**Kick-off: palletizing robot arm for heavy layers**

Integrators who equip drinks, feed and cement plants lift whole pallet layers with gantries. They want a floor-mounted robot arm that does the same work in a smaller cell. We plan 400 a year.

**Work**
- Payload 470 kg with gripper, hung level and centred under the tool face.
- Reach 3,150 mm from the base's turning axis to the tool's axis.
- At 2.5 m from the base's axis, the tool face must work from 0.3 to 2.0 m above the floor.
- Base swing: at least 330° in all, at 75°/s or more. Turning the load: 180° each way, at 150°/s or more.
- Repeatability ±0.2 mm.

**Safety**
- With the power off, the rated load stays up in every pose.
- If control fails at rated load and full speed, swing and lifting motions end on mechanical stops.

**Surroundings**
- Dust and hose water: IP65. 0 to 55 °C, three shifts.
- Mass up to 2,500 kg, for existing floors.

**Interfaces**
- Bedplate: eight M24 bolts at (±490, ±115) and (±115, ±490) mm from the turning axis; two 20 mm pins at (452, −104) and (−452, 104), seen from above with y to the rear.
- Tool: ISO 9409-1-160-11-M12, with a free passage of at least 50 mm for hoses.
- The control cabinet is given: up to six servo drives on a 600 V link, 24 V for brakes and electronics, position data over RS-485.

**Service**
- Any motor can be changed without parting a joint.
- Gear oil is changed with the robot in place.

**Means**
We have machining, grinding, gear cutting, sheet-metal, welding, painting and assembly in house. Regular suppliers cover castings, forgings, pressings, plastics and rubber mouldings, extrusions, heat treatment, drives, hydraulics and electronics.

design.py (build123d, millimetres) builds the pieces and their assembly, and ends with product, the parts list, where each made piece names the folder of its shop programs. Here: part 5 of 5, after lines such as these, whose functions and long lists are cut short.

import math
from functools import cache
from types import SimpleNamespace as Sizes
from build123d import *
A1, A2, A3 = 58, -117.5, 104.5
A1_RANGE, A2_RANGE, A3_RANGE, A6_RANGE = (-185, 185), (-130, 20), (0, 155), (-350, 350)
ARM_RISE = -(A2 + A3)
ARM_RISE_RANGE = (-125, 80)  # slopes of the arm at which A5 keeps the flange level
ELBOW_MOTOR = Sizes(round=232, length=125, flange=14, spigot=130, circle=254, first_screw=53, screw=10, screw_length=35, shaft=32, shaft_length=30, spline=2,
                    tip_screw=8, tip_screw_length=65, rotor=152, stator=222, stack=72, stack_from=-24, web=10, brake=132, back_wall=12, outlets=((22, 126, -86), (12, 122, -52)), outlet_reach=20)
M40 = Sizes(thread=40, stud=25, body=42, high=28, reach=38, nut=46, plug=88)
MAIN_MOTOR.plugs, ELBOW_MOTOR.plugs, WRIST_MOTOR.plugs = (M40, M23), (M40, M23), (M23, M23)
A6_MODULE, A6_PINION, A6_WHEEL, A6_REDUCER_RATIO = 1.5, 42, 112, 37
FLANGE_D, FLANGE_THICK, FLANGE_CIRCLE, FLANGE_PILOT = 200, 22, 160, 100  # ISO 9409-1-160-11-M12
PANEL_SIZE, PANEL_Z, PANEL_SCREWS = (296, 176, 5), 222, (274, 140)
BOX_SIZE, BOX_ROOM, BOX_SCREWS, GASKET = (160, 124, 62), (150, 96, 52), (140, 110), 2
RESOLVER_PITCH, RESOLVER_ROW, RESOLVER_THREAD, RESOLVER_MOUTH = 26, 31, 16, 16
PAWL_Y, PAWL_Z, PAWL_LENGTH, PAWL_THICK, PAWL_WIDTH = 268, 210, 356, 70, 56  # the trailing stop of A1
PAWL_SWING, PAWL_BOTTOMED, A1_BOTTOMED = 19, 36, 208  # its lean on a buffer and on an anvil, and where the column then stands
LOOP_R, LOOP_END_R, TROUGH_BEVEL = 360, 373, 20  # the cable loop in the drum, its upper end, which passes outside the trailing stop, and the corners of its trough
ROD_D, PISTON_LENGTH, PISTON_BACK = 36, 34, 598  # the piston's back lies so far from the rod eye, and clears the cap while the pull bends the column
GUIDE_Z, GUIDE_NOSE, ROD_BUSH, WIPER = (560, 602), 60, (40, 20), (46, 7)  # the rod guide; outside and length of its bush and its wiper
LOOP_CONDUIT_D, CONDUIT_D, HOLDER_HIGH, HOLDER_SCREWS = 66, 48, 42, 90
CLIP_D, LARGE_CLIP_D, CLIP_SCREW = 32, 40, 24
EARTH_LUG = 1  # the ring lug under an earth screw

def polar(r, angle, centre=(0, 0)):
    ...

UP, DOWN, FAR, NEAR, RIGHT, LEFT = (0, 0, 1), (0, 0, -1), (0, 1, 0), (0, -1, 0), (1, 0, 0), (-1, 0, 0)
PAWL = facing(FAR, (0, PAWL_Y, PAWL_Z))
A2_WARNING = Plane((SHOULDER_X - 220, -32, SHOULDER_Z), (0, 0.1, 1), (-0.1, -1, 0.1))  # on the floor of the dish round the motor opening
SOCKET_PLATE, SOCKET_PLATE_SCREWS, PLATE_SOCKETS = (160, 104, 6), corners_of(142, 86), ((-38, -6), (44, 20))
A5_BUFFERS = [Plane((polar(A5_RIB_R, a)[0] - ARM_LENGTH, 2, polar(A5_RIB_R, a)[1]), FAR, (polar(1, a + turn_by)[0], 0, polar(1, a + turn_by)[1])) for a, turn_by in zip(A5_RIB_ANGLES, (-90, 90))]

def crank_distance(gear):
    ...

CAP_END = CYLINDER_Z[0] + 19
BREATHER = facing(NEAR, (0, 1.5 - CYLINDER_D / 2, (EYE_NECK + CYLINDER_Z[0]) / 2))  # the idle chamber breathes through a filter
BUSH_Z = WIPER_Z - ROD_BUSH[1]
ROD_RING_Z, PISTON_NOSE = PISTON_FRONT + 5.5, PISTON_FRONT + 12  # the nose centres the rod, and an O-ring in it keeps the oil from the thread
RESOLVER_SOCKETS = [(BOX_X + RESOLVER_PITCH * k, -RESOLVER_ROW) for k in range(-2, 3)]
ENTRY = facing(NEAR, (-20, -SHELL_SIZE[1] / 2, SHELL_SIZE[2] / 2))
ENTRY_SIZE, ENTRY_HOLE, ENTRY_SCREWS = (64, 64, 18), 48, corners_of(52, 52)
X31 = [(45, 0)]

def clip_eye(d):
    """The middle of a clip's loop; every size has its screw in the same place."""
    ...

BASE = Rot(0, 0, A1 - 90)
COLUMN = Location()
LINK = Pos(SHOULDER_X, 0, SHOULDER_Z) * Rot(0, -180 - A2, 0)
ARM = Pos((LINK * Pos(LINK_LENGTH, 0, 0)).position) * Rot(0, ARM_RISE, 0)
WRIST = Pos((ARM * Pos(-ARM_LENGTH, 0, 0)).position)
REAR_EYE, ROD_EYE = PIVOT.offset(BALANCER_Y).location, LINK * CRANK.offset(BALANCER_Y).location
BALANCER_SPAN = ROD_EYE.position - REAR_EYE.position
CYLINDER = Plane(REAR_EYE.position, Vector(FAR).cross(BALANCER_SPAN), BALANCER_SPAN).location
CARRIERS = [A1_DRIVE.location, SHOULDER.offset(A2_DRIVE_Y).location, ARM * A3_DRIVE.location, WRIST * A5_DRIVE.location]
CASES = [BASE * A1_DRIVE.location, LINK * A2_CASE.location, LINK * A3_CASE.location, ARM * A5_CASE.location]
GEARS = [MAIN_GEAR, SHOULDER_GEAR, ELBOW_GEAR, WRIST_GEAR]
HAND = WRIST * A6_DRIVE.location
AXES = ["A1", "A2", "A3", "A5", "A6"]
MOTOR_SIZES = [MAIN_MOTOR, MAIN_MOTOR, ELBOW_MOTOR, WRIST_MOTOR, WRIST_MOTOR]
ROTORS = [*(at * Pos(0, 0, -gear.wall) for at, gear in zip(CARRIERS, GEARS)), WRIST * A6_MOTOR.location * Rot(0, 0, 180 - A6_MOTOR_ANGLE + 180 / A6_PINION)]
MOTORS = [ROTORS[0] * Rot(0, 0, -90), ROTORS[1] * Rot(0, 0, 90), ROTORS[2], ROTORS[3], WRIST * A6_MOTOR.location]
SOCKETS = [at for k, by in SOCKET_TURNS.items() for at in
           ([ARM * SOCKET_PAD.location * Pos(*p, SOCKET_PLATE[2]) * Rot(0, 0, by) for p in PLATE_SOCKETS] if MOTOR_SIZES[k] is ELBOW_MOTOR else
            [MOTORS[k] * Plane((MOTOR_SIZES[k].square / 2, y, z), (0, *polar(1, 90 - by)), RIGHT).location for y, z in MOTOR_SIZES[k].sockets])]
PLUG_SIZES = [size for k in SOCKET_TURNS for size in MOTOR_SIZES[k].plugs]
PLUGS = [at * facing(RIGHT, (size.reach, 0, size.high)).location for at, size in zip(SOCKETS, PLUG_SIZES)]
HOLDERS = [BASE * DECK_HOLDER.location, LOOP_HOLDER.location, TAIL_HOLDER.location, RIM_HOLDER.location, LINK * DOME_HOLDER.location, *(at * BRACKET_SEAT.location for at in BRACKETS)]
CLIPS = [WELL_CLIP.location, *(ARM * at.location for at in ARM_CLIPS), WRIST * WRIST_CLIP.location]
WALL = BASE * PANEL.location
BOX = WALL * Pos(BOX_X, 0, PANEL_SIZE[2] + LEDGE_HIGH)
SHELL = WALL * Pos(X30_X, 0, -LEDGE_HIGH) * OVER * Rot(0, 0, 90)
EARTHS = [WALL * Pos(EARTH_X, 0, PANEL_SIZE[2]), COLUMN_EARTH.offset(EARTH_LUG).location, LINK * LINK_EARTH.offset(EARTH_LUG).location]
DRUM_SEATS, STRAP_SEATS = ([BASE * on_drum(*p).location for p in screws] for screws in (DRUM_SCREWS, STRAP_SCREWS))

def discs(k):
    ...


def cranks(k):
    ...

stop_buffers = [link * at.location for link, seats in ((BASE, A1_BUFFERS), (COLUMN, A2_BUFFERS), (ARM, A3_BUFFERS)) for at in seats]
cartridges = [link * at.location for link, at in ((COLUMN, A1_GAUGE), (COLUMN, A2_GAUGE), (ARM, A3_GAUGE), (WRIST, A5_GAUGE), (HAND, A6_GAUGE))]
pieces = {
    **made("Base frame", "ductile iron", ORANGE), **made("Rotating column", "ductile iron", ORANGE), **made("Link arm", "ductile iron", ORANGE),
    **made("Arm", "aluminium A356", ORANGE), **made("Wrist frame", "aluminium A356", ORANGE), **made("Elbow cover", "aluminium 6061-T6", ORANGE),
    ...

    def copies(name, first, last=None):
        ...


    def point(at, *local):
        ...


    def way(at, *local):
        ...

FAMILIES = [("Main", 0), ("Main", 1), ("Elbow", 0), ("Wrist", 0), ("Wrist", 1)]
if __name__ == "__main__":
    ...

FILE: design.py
    def of(k, name, each=1):
        """The copies of a piece that belong to the axis with this index."""
        family, n = ("Shoulder", 0) if k == 1 and "reducer" in name else FAMILIES[k]
        return copies(f"{family} {name}", n * each + 1, (n + 1) * each)

    pinions = [*copies("Main pinion", 1, 3), "A5 pinion-1", "A6 pinion-1"]
    pinion_screws = [*copies("Main pinion screw with thread lock", 1, 3), *copies("Wrist pinion screw with thread lock", 1, 2)]
    spigot_rings = [*copies("Large spigot O-ring", 1, 2), *copies("Small spigot O-ring", 1, 3)]
    dowels = [*copies("Dowel", 1, 3), "Wrist dowel-1"]
    socket_numbers = [(2 * k + 1, 2 * k + 2) for k in range(len(AXES))]

    def by_size(name, n):
        """The copy of the socket or plug with this number."""
        size = PLUG_SIZES[n - 1]
        return f"{'Large ' + name.lower() if size is M40 else name}-{PLUG_SIZES[:n].count(size)}"

    def motor_unit(k):
        return of(k, "motor case") + of(k, "motor stator") + of(k, "motor bearing", 2) + of(k, "motor seal") + of(k, "motor brake") + of(k, "motor resolver")

    def motor_side(k):
        return [*motor_unit(k), *of(k, "motor screw", 4), spigot_rings[k], *(by_size(name, n) for name in ("Angled socket", "Cable plug") for n in socket_numbers[k])]

    def carrier_unit(k):
        return of(k, "reducer carrier") + of(k, "reducer disc", 2) + of(k, "reducer crank gear", 3)

    def case_unit(k):
        return of(k, "reducer case") + of(k, "reducer bearing", 2) + of(k, "reducer seal")

    def carrier_side(k):
        return [*motor_side(k), *of(k, "reducer carrier"), *of(k, "face O-ring"), *of(k, "carrier screw", GEARS[k].screws), dowels[k]]

    def case_side(k):
        return case_unit(k) + of(k, "case O-ring") + of(k, "case screw", GEARS[k].rim_screws)

    holder_names = copies("Loop holder", 1, 2) + copies("Conduit holder", 1, 5)

    holder_screws = copies("Holder screw", 1, 10) + copies("Holder bolt", 1, 4)

    def holders(first, last):
        return holder_names[first - 1:last] + holder_screws[2 * first - 2:2 * last]

    clip_names = ["Large clip-1", *copies("Conduit clip", 1, 3)]

    def clips(first, last):
        return clip_names[first - 1:last] + copies("Clip screw", first, last)

    buffer_names = copies("Large buffer", 1, 2) + copies("Shoulder buffer", 1, 2) + copies("Stop buffer", 1, 2)
    buffer_screws = copies("Abutment screw with thread lock", 1, 4) + copies("Buffer screw with thread lock", 1, 8)

    def buffers(first, last):
        return buffer_names[first - 1:last] + buffer_screws[2 * first - 2:2 * last]

    hollow_case = ["Hollow reducer case-1", *copies("Hollow reducer bearing", 1, 2), "Hollow reducer seal-1"]
    hollow_carrier = ["Hollow reducer carrier-1", *copies("Hollow reducer disc", 1, 2)]
    bodies = {
        "base": ["Base frame-1"],
        "column": ["Rotating column-1", *carrier_side(0), *carrier_side(1), "Tail cheek-1", "Slot cover-1", *copies("Sheet screw", 8, 9), "Earth screw-2", "Warning plate-1", *copies("Warning plate screw", 1, 2), "Pivot pin-1", "Eye bearing inner ring-1", *copies("Pivot cap", 1, 2),
                   *copies("Cap screw with thread lock", 1, 2), *buffers(3, 4), "Oil plug-2", *copies("Gauge cartridge", 1, 2), *holders(2, 4), *clips(1, 1)],
        "link arm": ["Link arm-1", *case_side(1), *case_side(2), "Crank pin-1", *copies("Crank pin screw with thread lock", 1, 4), "Eye bearing inner ring-2", *copies("Oil plug", 3, 6),
                     *holders(5, 6), *copies("Holder nut", 1, 2), "Earth screw-3", "Conduit bracket-1", *copies("Bracket screw with thread lock", 1, 2)],
        "arm": ["Arm-1", *copies("Clamp segment", 1, 4), *carrier_side(2), *case_side(3), "Elbow cover-1", "Cover O-ring-1", *copies("Cover screw", 1, 3), *buffers(5, 6), *copies("Wrist buffer", 1, 2),
                *copies("Oil plug", 7, 8), "Gauge cartridge-3", *holders(7, 7), *copies("Holder nut", 3, 4), *clips(2, 3), "Conduit bracket-2", *copies("Bracket screw with thread lock", 3, 4),
                "Socket plate-1", *copies("Panel screw", 5, 8)],
        "wrist": ["Wrist frame-1", "Clamp ring-1", *carrier_side(3), *motor_side(4), *hollow_case, "Hollow case O-ring-1", *copies("Hollow case screw", 1, 12), "Liner seal-1", *copies("Oil plug", 9, 10),
                  *copies("Gauge cartridge", 4, 5), "Blanking screw-1", *clips(4, 4)],
        "flange": ["Tool flange-1", "Bore liner-1", "Liner O-ring-1", *hollow_carrier, "Flange dowel-1", *copies("Flange screw with thread lock", 1, 12)],
        "A6 input": ["Hollow reducer input shaft-1", "A6 gear-1", *copies("Gear screw with thread lock", 1, 6)],
        "trailing stop": ["Trailing stop-1"],
        "balancer cylinder": ["Cylinder tube-1", "Cylinder cap-1", "Balancer eye-1", "Eye bearing outer ring-1", "Manifold-1", "Gland nut-1", "Rod seal-1", "Gland O-ring-1", "Manifold O-ring-1",
                              "Rear manifold O-ring-1", "Rod guide-1", "Rod bush-1", "Wiper-1", "Back-up ring-1", "Breather-1", *copies("Accumulator", 1, 2), "Bellows-1", "Bellows clip-1", "Pressure gauge-1", "Filling valve-1",
                              "Gallery plug-1", "Manifold back-up ring-1", "Rear manifold back-up ring-1"],
        "balancer rod": ["Piston rod-1", "Piston O-ring-1", "Piston back-up ring-1", "Cuff clip-1", "Piston-1", "Piston seal-1", "Guide ring-1", "Balancer eye-2", "Eye bearing outer ring-2"],
        **{f"{axis} rotor": [*of(k, "motor rotor"), pinions[k], pinion_screws[k]] for k, axis in enumerate(AXES)},
        **{f"{axis} crank {n + 1}": [crank] for k, axis in enumerate(AXES[:4]) for n, crank in enumerate(of(k, "reducer crank gear", 3))},
        **{f"{axis} disc {n + 1}": [disc] for k, axis in enumerate(AXES[:4]) for n, disc in enumerate(of(k, "reducer disc", 2))},
    }

    def hinge(name, on, moves, at, axis, limits=None, now=0):
        return {"name": name, "type": "hinge", "on": on, "moves": moves, "at": at, "axis": list(axis), **({"range": [v - now for v in limits]} if limits else {})}

    motor_bodies = ["column", "column", "arm", "wrist", "wrist"]
    axis_ways = [DOWN, NEAR, NEAR, NEAR, DOWN]
    stroke = [CAP_END + PISTON_BACK - BALANCER_SPAN.length, GUIDE_Z[0] - PISTON_NOSE - BALANCER_SPAN.length]
    # The ranges are the controller's. About 2 degrees beyond each end, A1 meets the trailing stop and A2, A3 and A5 their buffers; A6 has no stop.
    joints = [
        hinge("A1", "base", "column", point(CARRIERS[0], 0, 0, 75), DOWN, A1_RANGE, A1),
        hinge("A2", "column", "link arm", point(CARRIERS[1], 0, 0, 75), NEAR, A2_RANGE, A2),
        hinge("A3", "link arm", "arm", point(CARRIERS[2], 0, 0, 75), NEAR, A3_RANGE, A3),
        hinge("A5", "arm", "wrist", point(CARRIERS[3], 0, 0, 65), NEAR, ARM_RISE_RANGE, ARM_RISE),
        hinge("A6", "wrist", "flange", point(HAND, 0, 0, 45), DOWN, A6_RANGE),
        hinge("A6 input", "wrist", "A6 input", point(HAND, 0, 0, 45), DOWN),
        *(hinge(f"{axis} rotor", motor_bodies[k], f"{axis} rotor", point(ROTORS[k]), axis_ways[k]) for k, axis in enumerate(AXES)),
        *(hinge(f"{axis} crank {n + 1}", motor_bodies[k], f"{axis} crank {n + 1}", point(at, 0, 0, 45), axis_ways[k]) for k, axis in enumerate(AXES[:4]) for n, at in enumerate(cranks(k))),
        *(hinge(f"{axis} disc {n + 1}", f"{axis} crank 1", f"{axis} disc {n + 1}", point(at, crank_distance(GEARS[k]), 0, 8), axis_ways[k]) for k, axis in enumerate(AXES[:4]) for n, at in enumerate(discs(k))),
        hinge("trailing stop", "base", "trailing stop", point(BASE * PAWL.location, 0, 0, PAWL_THICK / 2), way(BASE * PAWL.location), (-PAWL_SWING, PAWL_SWING), PAWL_SWING),
        hinge("balancer pivot", "column", "balancer cylinder", point(REAR_EYE), FAR),
        {"name": "balancer stroke", "type": "slide", "on": "balancer cylinder", "moves": "balancer rod", "at": point(CYLINDER, 0, 0, BUSH_Z + ROD_BUSH[1] / 2), "axis": way(CYLINDER), "range": stroke},
    ]
    couples = [{"follows": "A6 input", "drive": "A6", "ratio": -A6_REDUCER_RATIO, "between": ["Hollow reducer input shaft-1", "Hollow reducer carrier-1"], "unit": True},
               {"follows": "A6 rotor", "drive": "A6 input", "ratio": -A6_WHEEL / A6_PINION, "between": ["A6 pinion-1", "A6 gear-1"]}]
    for k, (axis, gear) in enumerate(zip(AXES, GEARS)):
        first, *others = of(k, "reducer crank gear", 3)
        near, far = of(k, "reducer disc", 2)
        output, sense = ("reducer case", -1) if axis == "A2" else ("reducer carrier", 1)
        couples += [{"follows": f"{axis} disc 1", "drive": axis, "ratio": sense * gear.pins, "between": [near, *of(k, output)], "unit": True},
                    {"follows": f"{axis} crank 1", "drive": f"{axis} disc 1", "ratio": -1, "between": [first, near], "unit": True},
                    {"follows": f"{axis} disc 2", "drive": f"{axis} crank 1", "ratio": -1, "between": [far, first], "unit": True},
                    {"follows": f"{axis} rotor", "drive": f"{axis} crank 1", "ratio": -gear.planet / gear.sun, "between": [pinions[k], first]},
                    *({"follows": f"{axis} crank {n + 2}", "drive": f"{axis} rotor", "ratio": -gear.sun / gear.planet, "between": [crank, pinions[k]]} for n, crank in enumerate(others))]
    # Rated: motor torque x ratio x 0.85, or the reducer's rating where that is less. The controller keeps the summed speed of A2 and A3 within that of A5.
    # With the rated load, weight asks up to 21 kN m of A2 and 8.1 of A3. The brakes alone hold 29 and 15 kN m, so the arm stays up if the counterbalance loses its oil.
    # The counterbalance is charged to 195 bar at 20 C with the link arm upright. After a quick full stroke it has 224 bar and takes 13 kN m from A2; at 55 C it has 251 bar.
    ratings = [(9100, 25000, 84), (9900, 25000, 78), (9000, 22500, 73), (2700, 7500, 110), (1300, 3200, 177)]
    drives = [{"joint": axis, "by": of(k, "motor stator") + of(k, "motor rotor"), "rated": rated, "peak": peak, "speed": speed, "brake": True}
              for k, (axis, (rated, peak, speed)) in enumerate(zip(AXES, ratings))]

    # ============================================================ order of assembly
    def put(names, direction=None, travel=120, **more):
        return {"put": [names] if isinstance(names, str) else names, **({"from": list(direction), "travel": travel} if direction else {}), **more}

    def group(name, *steps):
        return {"group": name, "steps": list(steps)}

    def fit_reducer(k):
        """The reducer goes into the link that takes its case."""
        out, gear = way(CASES[k], *DOWN), GEARS[k]
        return [group(f"{AXES[k]} reducer", put(case_unit(k) + carrier_unit(k)), put(of(k, "case O-ring"), way(CASES[k])), put(of(k, "face O-ring"), out, 20)),
                put(f"@{AXES[k]} reducer", out, 260), put(of(k, "case screw", gear.rim_screws), way(CASES[k]) if gear.rim_tapped else out, 160)]

    def bolt_carrier(k):
        return put(of(k, "carrier screw", GEARS[k].screws), way(CARRIERS[k], *DOWN), 90)

    def fit_sockets(k):
        return [put(by_size("Angled socket", n), way(SOCKETS[n - 1]), 20) for n in socket_numbers[k]]

    def fit_motor(k, travel=400):
        out, shaft_end = way(MOTORS[k], *DOWN), way(MOTORS[k])
        return [group(f"{AXES[k]} motor", put(motor_unit(k) + of(k, "motor rotor")), *fit_sockets(k) * (MOTOR_SIZES[k] is not ELBOW_MOTOR),
                      put(spigot_rings[k], shaft_end), put(pinions[k], shaft_end, 50), put(pinion_screws[k], shaft_end, 80)),
                put(f"@{AXES[k]} motor", out, travel), put(of(k, "motor screw", 4), out, 60)]

    def fit_each(name, places, numbers, travel=40):
        return [put(f"{name}-{n}", way(places[n - 1]), travel) for n in numbers]

    def fit_holder(n):
        return [put(holder_names[n - 1], way(HOLDERS[n - 1]), 30), put(holder_screws[2 * n - 2:2 * n], way(HOLDERS[n - 1]), 30)]

    def fit_bracket(n):
        return [group(f"bracket {n}", put(f"Conduit bracket-{n}"), *fit_holder(n + 5), put(copies("Holder nut", 2 * n - 1, 2 * n), way(HOLDERS[n + 4], *DOWN), 20)),
                put(f"@bracket {n}", FAR, 150), put(copies("Bracket screw with thread lock", 2 * n - 1, 2 * n), FAR, 30)]

    def fit_plug(k, n):
        """Off its socket, clear of it, and out past the motor's back; the power plug of A2 leaves through the middle of the motor opening."""
        moves = [way(SOCKETS[n - 1], 0, 0, MOTOR_SIZES[k].plugs[0].nut + 2), way(MOTORS[k], 0, 0, -900 if k == 0 else -400)]
        if MOTOR_SIZES[k] is ELBOW_MOTOR:
            moves = [way(SOCKETS[n - 1], 0, 0, 400)]
        if n == socket_numbers[1][0]:
            moves = [way(SOCKETS[n - 1], *move) for move in ((0, -66, 0), (0, 0, 36), (-400, 0, 0))]
        return put(by_size("Cable plug", n), path=[way(PLUGS[n - 1], 0, 0, 15), *moves])

    def fit_buffer(n):
        """Those of A1 come in through the connector wall, and their screws come through the abutments."""
        (block, *screws), at = buffers(n, n), stop_buffers[n - 1]
        if block.startswith("Large"):
            return [put(block, path=[way(at, 0, 0, 80), way(WALL, 0, 0, 250)]), put(screws, way(at, *DOWN), 55)]
        return [put(block, way(at), 20), put(screws, way(at), 180 if block.startswith("Shoulder") else 100)]

    def fit_buffers(first, last):
        return [step for n in range(first, last + 1) for step in fit_buffer(n)]

    def fit_eye(n):
        return group(f"eye {n}", put(f"Balancer eye-{n}"), put([f"Eye bearing outer ring-{n}", f"Eye bearing inner ring-{n}"], FAR, 60))

    ahead, astern, behind, inward, sideways = way(CYLINDER), way(CYLINDER, *DOWN), way(WALL), way(WALL, *DOWN), way(WALL, *RIGHT)
    # Reducer screws are class 12.9, preloaded to 130 kN (M16), 70 kN (M12), 50 kN (M10) and 28 kN (M8); their faces and the tool flange's are degreased.
    # Friction then passes 10.3 kN m at A5 and 5.7 kN m at the tool flange. The counterbalance's threads are locked with anaerobic compound.
    # The counterbalance is changed on the robot with the link arm propped at A2 = -20: oil let off, crank pin drawn, rod pushed home, rear eye off its pin.
    order = [
        put("Base frame-1"), put("Oil plug-1", inward, 30), put(copies("Anchor washer", 1, 8), UP, 30), put(copies("Anchor bolt", 1, 8), UP, 115),
        *fit_buffers(1, 2), put("Trailing stop-1", behind, 60), put("Stop pin-1", behind, 110), *fit_holder(1), put("Dowel-4", UP, 30), *fit_reducer(0),
        group("column", put("Rotating column-1"), put("Dowel-1", DOWN, 30), put("Dowel-2", FAR, 30), put("Pivot pin-1", FAR), put("Gauge cartridge-2", NEAR, 40), *fit_holder(2), *fit_holder(3)),
        put("@column", UP, 200), bolt_carrier(0), put(["Oil plug-2", "Gauge cartridge-1"], UP, 60), *fit_motor(0, 900), *fit_buffers(3, 4),
        group("counterbalance", put("Cylinder tube-1"), *(put(f"{name}-1", ahead) for name in ("Rear manifold back-up ring", "Rear manifold O-ring", "Manifold O-ring", "Manifold back-up ring", "Manifold")),
              group("rod", put("Piston rod-1"), put("Piston O-ring-1", astern, 50), put("Piston back-up ring-1", astern, 50), put("Piston-1", astern, 60), put("Guide ring-1", astern, 40), put("Piston seal-1", astern, 40)),
              put("@rod", ahead, 480),
              group("guide", put("Rod guide-1"), put("Rod bush-1", ahead, 40), put("Wiper-1", ahead, 20), put("Rod seal-1", astern, 30), put("Back-up ring-1", astern, 20), put("Gland O-ring-1", astern, 20)),
              put("@guide", ahead, 220), put("Gland nut-1", ahead, 220), group("bellows", put("Bellows-1"), put("Bellows clip-1", astern, 20), put("Cuff clip-1", ahead, 20)), put("@bellows", ahead, 200),
              fit_eye(2), put("@eye 2", ahead, 50), put("Cylinder cap-1", astern, 40), fit_eye(1), put("@eye 1", astern, 50), put(copies("Accumulator", 1, 2), astern, 40),
              put("Pressure gauge-1", FAR, 30), put("Gallery plug-1", way(CYLINDER, *LEFT), 30), put("Filling valve-1", way(CYLINDER, *RIGHT), 30), put("Breather-1", way(CYLINDER * BREATHER.location), 20)),
        group("link arm", put("Link arm-1"), *fit_reducer(1), *fit_reducer(2), put(copies("Oil plug", 3, 6), FAR, 40), *fit_holder(5), *fit_bracket(1),
              put("@counterbalance", path=[[0, 6, 0], way(CYLINDER, 0, 0, -400)]), put("Crank pin-1", FAR, 180), put(copies("Crank pin screw with thread lock", 1, 4), FAR, 40)),
        put("@link arm", FAR, 300), bolt_carrier(1), put("Pivot cap-1", FAR, 30), put("Cap screw with thread lock-1", FAR, 50), *fit_motor(1),
        put("Warning plate-1", way(A2_WARNING.location), 40), put(copies("Warning plate screw", 1, 2), way(A2_WARNING.location), 30),
        put(holder_names[3], FAR, 150), put(copies("Holder screw", 7, 8), path=[[0, 0, 22], [100, 0, 0], [0, 200, 0]]),
        group("arm", put("Arm-1"), put("Dowel-3", FAR, 30), *fit_reducer(3), *fit_buffers(5, 6), put(copies("Oil plug", 7, 8), FAR, 60), put("Gauge cartridge-3", NEAR, 40),
              *fit_each("Wrist buffer", [ARM * at.location for at in A5_BUFFERS], (1, 2), 20), *fit_bracket(2)),
        put("@arm", NEAR, 300), put(copies("Clamp segment", 1, 4), NEAR, 320), bolt_carrier(2), *fit_motor(2),
        group("A3 sockets", put("Socket plate-1"), *fit_sockets(2)), put("@A3 sockets", FAR, 60), put(copies("Panel screw", 5, 8), FAR, 30),
        group("wrist", put("Wrist frame-1"), put("Wrist dowel-1", FAR, 30), put("Liner seal-1", DOWN),
              group("A6 reducer", put([*hollow_case, *hollow_carrier, "Hollow reducer input shaft-1"]), put("Hollow case O-ring-1", UP), put("A6 gear-1", UP, 30), put(copies("Gear screw with thread lock", 1, 6), UP, 30)),
              put("@A6 reducer", DOWN), put(copies("Hollow case screw", 1, 12), DOWN, 80),
              group("liner", put("Bore liner-1"), put("Liner O-ring-1", UP, 140)), put("@liner", DOWN, 160),
              group("flange", put("Tool flange-1"), put("Flange dowel-1", UP, 30)), put("@flange", DOWN, 40), put(copies("Flange screw with thread lock", 1, 12), DOWN, 50),
              put("Oil plug-9", UP, 40), put("Oil plug-10", FAR, 30), *fit_each("Gauge cartridge", cartridges, (4, 5), 60), put("Blanking screw-1", DOWN, 30), *fit_motor(4)),
        put("@wrist", NEAR, 300), put("Clamp ring-1", NEAR), bolt_carrier(3), *fit_motor(3),
        group("shell", put("Back shell-1"), put("Cable entry-1", sideways, 30), put(copies("Connector screw", 5, 8), sideways, 40)),
        group("panel", put("Connector panel-1"), put("Shell gasket-1", inward, 20), put("@shell", inward, 40), put("Connector X30-1", behind, 40), put(copies("Connector screw", 1, 4), behind, 40),
              put(copies("Standoff", 1, 4), behind, 20),
              group("converter", put("Converter board-1"), put(copies("Resolver socket", 1, 5), inward, 20)), put("@converter", behind, 40), put(copies("Board screw", 1, 4), behind, 20),
              put(copies("Socket nut", 1, 5), inward, 20)),
        put("@panel", behind, 100), put(copies("Panel screw", 1, 4), behind, 30), *fit_each("Earth screw", EARTHS, (1, 2, 3), 20),
        *(put(name, way(at), 40) for name, at in zip(clip_names, CLIPS)), *fit_each("Clip screw", CLIPS, (1, 2, 3, 4)), *(fit_plug(k, n) for k in range(5) for n in socket_numbers[k]),
        group("box", put("Converter box-1"), put("Connector X31-1", behind, 30)),
        put("Box gasket-1", behind, 30), put("@box", behind, 60), put(copies("Box screw", 1, 4), behind, 90),
        group("rear half", put("Rear drum half-1"), put(copies("Drum strap", 1, 2), DOWN, 60), *fit_each("Strap screw with thread lock", STRAP_SEATS, range(1, 5))),
        put("@rear half", behind, 500), *fit_each("Sheet screw", DRUM_SEATS, range(1, 5)),
        group("front half", put("Front drum half-1"), put("Lap strip-1", sideways, 20), put("Lap strip-2", way(WALL, *LEFT), 20)),
        put("@front half", inward, 500), *fit_each("Sheet screw", DRUM_SEATS, range(5, 8)), *fit_each("Strap screw with thread lock", STRAP_SEATS, range(5, 9)),
        group("hood", put("Slot cover-1"), put("Tail cheek-1", NEAR, 20)), put("@hood", RIGHT, 400), put(copies("Sheet screw", 8, 9), RIGHT, 30), put("Pivot cap-2", NEAR, 30), put("Cap screw with thread lock-2", NEAR, 50),
        group("elbow cover", put("Elbow cover-1"), put("Cover O-ring-1", NEAR, 20)), put("@elbow cover", NEAR, 200), put(copies("Cover screw", 1, 3), NEAR, 30),
    ]


    # ============================================================ wiring
    # The cabinet holds the drives, the brake outputs and the stop circuit, which cuts the drives and drops the brakes.
    # X30 brings 3 x 400 V from each drive (at rated torque 26 A for A1 to A3, 10 A for A5 and A6), earth, and 24 V, 2 A for each brake: one screened cable a motor.
    # X31 brings 24 V, 0.4 A and the RS-485 bus to the converter board, which makes 15 V, 5 V and 3.3 V from it.
    # The board's sockets J2 to J6 excite and read the resolver and the winding's thermistor of A1, A2, A3, A5 and A6: one screened cable of twisted pairs each.
    # Every screen ends on the shells of its two plugs.
    # Column, arm and wrist are earthed through their motors, the link arm by a wire from the column, and the base by the cell's bonding lead at the panel's earth screw.
    def hold(by, at, high):
        return {"by": by, "at": point(at, 0, 0, high), "along": way(at, *RIGHT)}

    def breakout(link, at, along):
        return {"at": point(link, *at), "along": way(link, *Vector(along).normalized())}

    def led(link, *points):
        return [point(link, *p) for p in points]

    def motor_end(k, signal):
        size = MOTOR_SIZES[k].plugs[signal]
        kind = {"by": f"M{size.thread} {8 if signal else 6}", "keyed": "inserts differ between power and signal, and each lead reaches its own motor only"}
        n = socket_numbers[k][signal]
        return {"on": by_size("Angled socket", n) if MOTOR_SIZES[k] is ELBOW_MOTOR else of(k, "motor case")[0], "drawn": by_size("Cable plug", n), "at": point(PLUGS[n - 1], 0, 0, size.plug), "out": way(PLUGS[n - 1]), **kind}

    ends = {"X30": {"on": "Back shell-1", "drawn": "Cable entry-1", "by": "heavy-duty 30", "at": point(SHELL * ENTRY.location, 0, 0, ENTRY_SIZE[2]), "out": sideways, "amps": 40, "mm2": 10}}
    for name, n, out in (("column earth", 2, RIGHT), ("link earth", 3, RIGHT)):
        ends[name] = {"on": f"Earth screw-{n}", "by": "ring M8", "at": point(EARTHS[n - 1], 0, 0, -EARTH_LUG), "out": way(EARTHS[n - 1], *out), "row": way(EARTHS[n - 1])}
    motor_cables = []
    for k, (axis, area, across, amps) in enumerate(zip(AXES, (10, 10, 10, 1.5, 1.5), (18.5, 18.5, 18.5, 10, 10), (26, 26, 26, 10, 10))):
        ends[f"{axis} power"], ends[f"{axis} resolver"] = motor_end(k, 0), motor_end(k, 1)
        ends[f"{axis} input"] = {"on": f"Resolver socket-{k + 1}", "by": "M12 8", "at": point(WALL, *RESOLVER_SOCKETS[k], PANEL_SIZE[2] - RESOLVER_MOUTH), "out": inward,
                                 "keyed": "each lead carries its axis' label, and the leads are tied in the order of their sockets"}
        power = [("U", "black", amps), ("V", "brown", amps), ("W", "grey", amps), ("PE", "green-yellow", 0), ("BRAKE", "red 1.5 mm2", 2), ("BRAKE_0V", "blue 1.5 mm2", 2)]
        signals = zip((*(f"{winding}{axis[1]}_{pole}" for winding in ("EXC", "SIN", "COS") for pole in "PN"), f"TEMP{axis[1]}", "GND"), ("white", "brown", "green", "yellow", "grey", "pink", "blue", "red"))
        motor_cables += [{"kind": f"6x{area} screened robot cable 600 V", "d": across, "from": "X30", "to": f"{axis} power",
                          "cores": [[f"{axis}_{net}", str(6 * k + n), str(n), colour, load] for n, (net, colour, load) in enumerate(power, 1)]},
                         {"kind": "8x0.14 screened robot cable", "from": f"{axis} input", "to": f"{axis} resolver",
                          "cores": [[net, str(n), str(n), colour, 0.06] for n, (net, colour) in enumerate(signals, 1)]}]
    eyes = [at * clip_eye(CLIP_D if n else LARGE_CLIP_D) for n, at in enumerate(CLIPS)]
    holds = {**{name: hold(holder_names[n], HOLDERS[n], HOLDER_HIGH) for n, name in enumerate(("deck", "loop", "tail", "rim", "shoulder", "elbow", "arm"))},
             **{name: hold(clip_names[n], eyes[n], 0) for n, name in enumerate(("well", "arm back", "arm tip", "wrist"))},
             "at the wall": breakout(BASE, (160, 343, 182), (0.79, -0.61, -0.03)), "in the slot": breakout(COLUMN, (372, -50, 575), (0.2, 0.85, 0.5)),
             "to column earth": breakout(HOLDERS[3], (-30, 0, HOLDER_HIGH), LEFT), "to link earth": breakout(HOLDERS[4], (30, 0, HOLDER_HIGH), RIGHT),
             "to A1": breakout(eyes[0], (30, 0, 0), RIGHT), "to A2": breakout(COLUMN, (-280, 2, 922), LEFT),
             "to A3": breakout(HOLDERS[6], (-30, 0, HOLDER_HIGH), LEFT), "to A5 and A6": breakout(eyes[3], (28, 0, 0), RIGHT)}
    loop = led(COLUMN, *((*polar(LOOP_R, a), z) for a, z in ((-35, 180), (-70, 178), (-100, 180), (-137, 200), (-157, 280), (-161, 360), (-156, 450), (-134, 520), (-92, 530))))
    runs = [{"via": ["X30", 209, "at the wall", 228, "deck"], "cover": "ties"},
            *([f"{axis} input", length, "at the wall"] for axis, length in zip(AXES, (226, 199, 175, 152, 130))),
            {"via": ["deck", 1860, *loop, "loop", 320, "in the slot"], "cover": "conduit 50"},
            {"via": ["in the slot", 252, "tail", 550, *led(COLUMN, (400, 330, 650), (290, 430, 640)), "to column earth", 30, "rim",
                     900, *led(COLUMN, (-270, 420, 655), (-500, 350, 730), (-538, 305, 880)), "shoulder", 30, "to link earth",
                     1175, *led(LINK, (300, 340, -20), (700, 380, 0), (960, 415, 20), (1050, 470, 32)), "elbow",
                     860, *led(LINK, (1205, 690, 120), (1325, 660, 230), (1405, 460, 290)), "arm", 30, "to A3"], "cover": "conduit 36"},
            {"via": ["in the slot", 335, *led(COLUMN, (355, 80, 635), (290, 148, 647)), "well", 30, "to A1"], "cover": "spiral"},
            ["to column earth", 170, *led(COLUMN, (130, 462, 648), (165, 466, 622)), "column earth"], ["to link earth", 190, *led(LINK, (85, 300, 5), (60, 280, 58)), "link earth"],
            ["to A1", 152, "A1 power"], ["to A1", 145, "A1 resolver"],
            {"via": ["to A1", 755, *led(COLUMN, (0, 215, 650), (-120, 185, 730), (-140, 100, 870), (-190, 10, 922)), "to A2"], "cover": "spiral"},
            ["to A2", 141, "A2 power"], ["to A2", 240, "A2 resolver"],
            ["to A3", 220, "A3 power"], ["to A3", 270, "A3 resolver"],
            {"via": ["to A3", 268, "arm back", 273, "arm tip", 630, *led(WRIST, (20, 270, 10), (-140, 260, -40), (-208, 160, -58)), "wrist", 28, "to A5 and A6"], "cover": "conduit 24"},
            ["to A5 and A6", 310, *led(WRIST, (-206, -70, -20), (-192, -140, 32)), "A5 power"], ["to A5 and A6", 330, *led(WRIST, (-190, -100, -30), (-185, -195, 20)), "A5 resolver"],
            ["to A5 and A6", 205, *led(WRIST, (-222, -70, -86)), "A6 power"], ["to A5 and A6", 190, *led(WRIST, (-226, -60, -45)), "A6 resolver"]]

    def motor_lead(signal, name):
        """From the A3 motor through the arm's hollow to the back of its socket."""
        n, (_, r, z) = socket_numbers[2][signal], ELBOW_MOTOR.outlets[signal]
        outlet = {"on": "Elbow motor case-1", "by": "lead", "at": point(MOTORS[2], -ELBOW_MOTOR.outlet_reach, -r, z), "out": way(MOTORS[2], *LEFT), "row": list(FAR)}
        socket = {"on": "Socket plate-1", "drawn": by_size("Angled socket", n), "by": motor_end(2, signal)["by"], "at": point(SOCKETS[n - 1], 0, 0, -SOCKET_PLATE[2]), "out": list(NEAR)}
        return {"name": name, "after": "@A3 sockets", "ends": {"motor": outlet, "socket": socket}, "runs": [["motor", (735, 680)[signal], *led(ARM, (-300, 110 + 40 * signal, 110), (-520, 75 + 40 * signal, 50)), "socket"]],
                "cables": [{**motor_cables[4 + signal], "from": "motor", "to": "socket", "cores": [[net, pin, pin, *rest] for net, _, pin, *rest in motor_cables[4 + signal]["cores"]]}]}

    bus = (("+24V", "red"), ("GND", "black"), ("BUS_A", "white"), ("BUS_B", "blue"))
    harnesses = [{"name": "Cable set", "after": by_size("Cable plug", len(PLUGS)), "ends": ends, "holds": holds, "runs": runs, "cables": motor_cables,
                  "wires": [["PE", "column earth.1", "link earth.1", "6 mm2 green-yellow flex"]]},
                 *(motor_lead(signal, name) for signal, name in enumerate(("A3 power lead", "A3 resolver lead"))),
                 {"name": "Bus leads", "after": "Box gasket-1",
                  "ends": {"X31": {"on": "Connector X31-1", "by": "lead", "at": point(BOX, *X31[0], BOX_ROOM[2]), "out": inward, "row": list(UP), "pitch": 2},
                           "inlet": {"board": "Converter board-1", "ref": "J1"}},
                  "runs": [{"via": ["X31", 130, *led(BOX, (35, 18, 32), (0, 22, 42)), "inlet"], "cover": "twisted"}],
                  "wires": [[net, f"X31.{n}", f"inlet.{n}", f"AWG24 {colour}", 0.4] for n, (net, colour) in enumerate(bus, 1)]}]

    def pose(a1, a2, a3, a6):
        """Joint values for the controller's angles; A5 keeps the flange level."""
        return {"A1": a1 - A1, "A2": a2 - A2, "A3": a3 - A3, "A5": -(a2 + a3) - ARM_RISE, "A6": a6}

    product = {
        "name": "Five-axis palletizing robot arm, 470 kg",
        "yearly": 400,
        "pieces": pieces,
        "bodies": bodies,
        "joins": [*([strip, "Front drum half-1", "weld"] for strip in copies("Lap strip", 1, 2)),
                  ["Tail cheek-1", "Slot cover-1", "weld"], ["Liner seal-1", "Wrist frame-1", "press"], ["Bellows-1", "Rod guide-1", "clamp"], ["Bellows clip-1", "Bellows-1", "clamp"], ["Rod bush-1", "Rod guide-1", "press"],
                  ["Wiper-1", "Rod guide-1", "press"], ["Stop pin-1", "Base frame-1", "press"], *([socket, "Converter board-1", "solder"] for socket in copies("Resolver socket", 1, 5)),
                  ["Eye bearing outer ring-1", "Balancer eye-1", "press"], ["Eye bearing outer ring-2", "Balancer eye-2", "press"], ["Pivot pin-1", "Rotating column-1", "press"],
                  *([dowel, casting, "press"] for dowel, casting in zip([*dowels, "Dowel-4", "Flange dowel-1"], ("Rotating column-1", "Rotating column-1", "Arm-1", "Wrist frame-1", "Base frame-1", "Tool flange-1")))],
        "joints": joints,
        "couples": couples,
        "loops": [{"between": ["balancer rod", "link arm"], "at": point(ROD_EYE), "axis": list(FAR)}],
        "followers": [{"joint": "trailing stop", "between": ["Trailing stop-1", "Rotating column-1"], "pushed": True}],
        "slings": [["Bellows-1", "balancer cylinder", "balancer rod"]],
        "stops": [{"joint": "trailing stop", "at": 0, "between": ["Trailing stop-1", "Large buffer-1"]}, {"joint": "trailing stop", "at": -2 * PAWL_SWING, "between": ["Trailing stop-1", "Large buffer-2"]},
                  {"joint": "balancer stroke", "at": stroke[0], "between": ["Piston-1", "Cylinder cap-1"]}, {"joint": "balancer stroke", "at": stroke[1], "between": ["Piston-1", "Rod guide-1"]}],
        "drives": drives,
        "tools": [{"on": "Tool flange-1", "at": point(HAND, 0, 0, -FLANGE_THICK), "payload_kg": 470}],
        "harnesses": harnesses,
        "order": order,
        "show": [{"move": pose(58, -62, 112, 0), "seconds": 1.2}, {"move": pose(58, -92, 100, 0), "seconds": 0.9}, {"move": pose(-40, -75, 70, 180), "seconds": 1.6},
                 {"move": pose(-40, -35, 75, 180), "seconds": 1.0}, {"move": pose(-40, -80, 62, 180), "seconds": 0.9}, {"move": pose(A1, A2, A3, 0), "seconds": 1.6}],
        "stands": False,
        "mounted": ["Base frame-1"],
        "part_of": "palletizing cell with a steel bedplate and a control cabinet",
        # IP65 holds for motors, gear rooms, plugs and the converter box; the drum and the hollows of the castings are open.
        "spec": {"grams": 2150000, "ip": 65, "celsius": [0, 55], "mates": [["Tool flange-1", f"PCD {FLANGE_CIRCLE}"]], "loads": [{"in": "Cylinder tube-1", "bar": 260}]},
    }
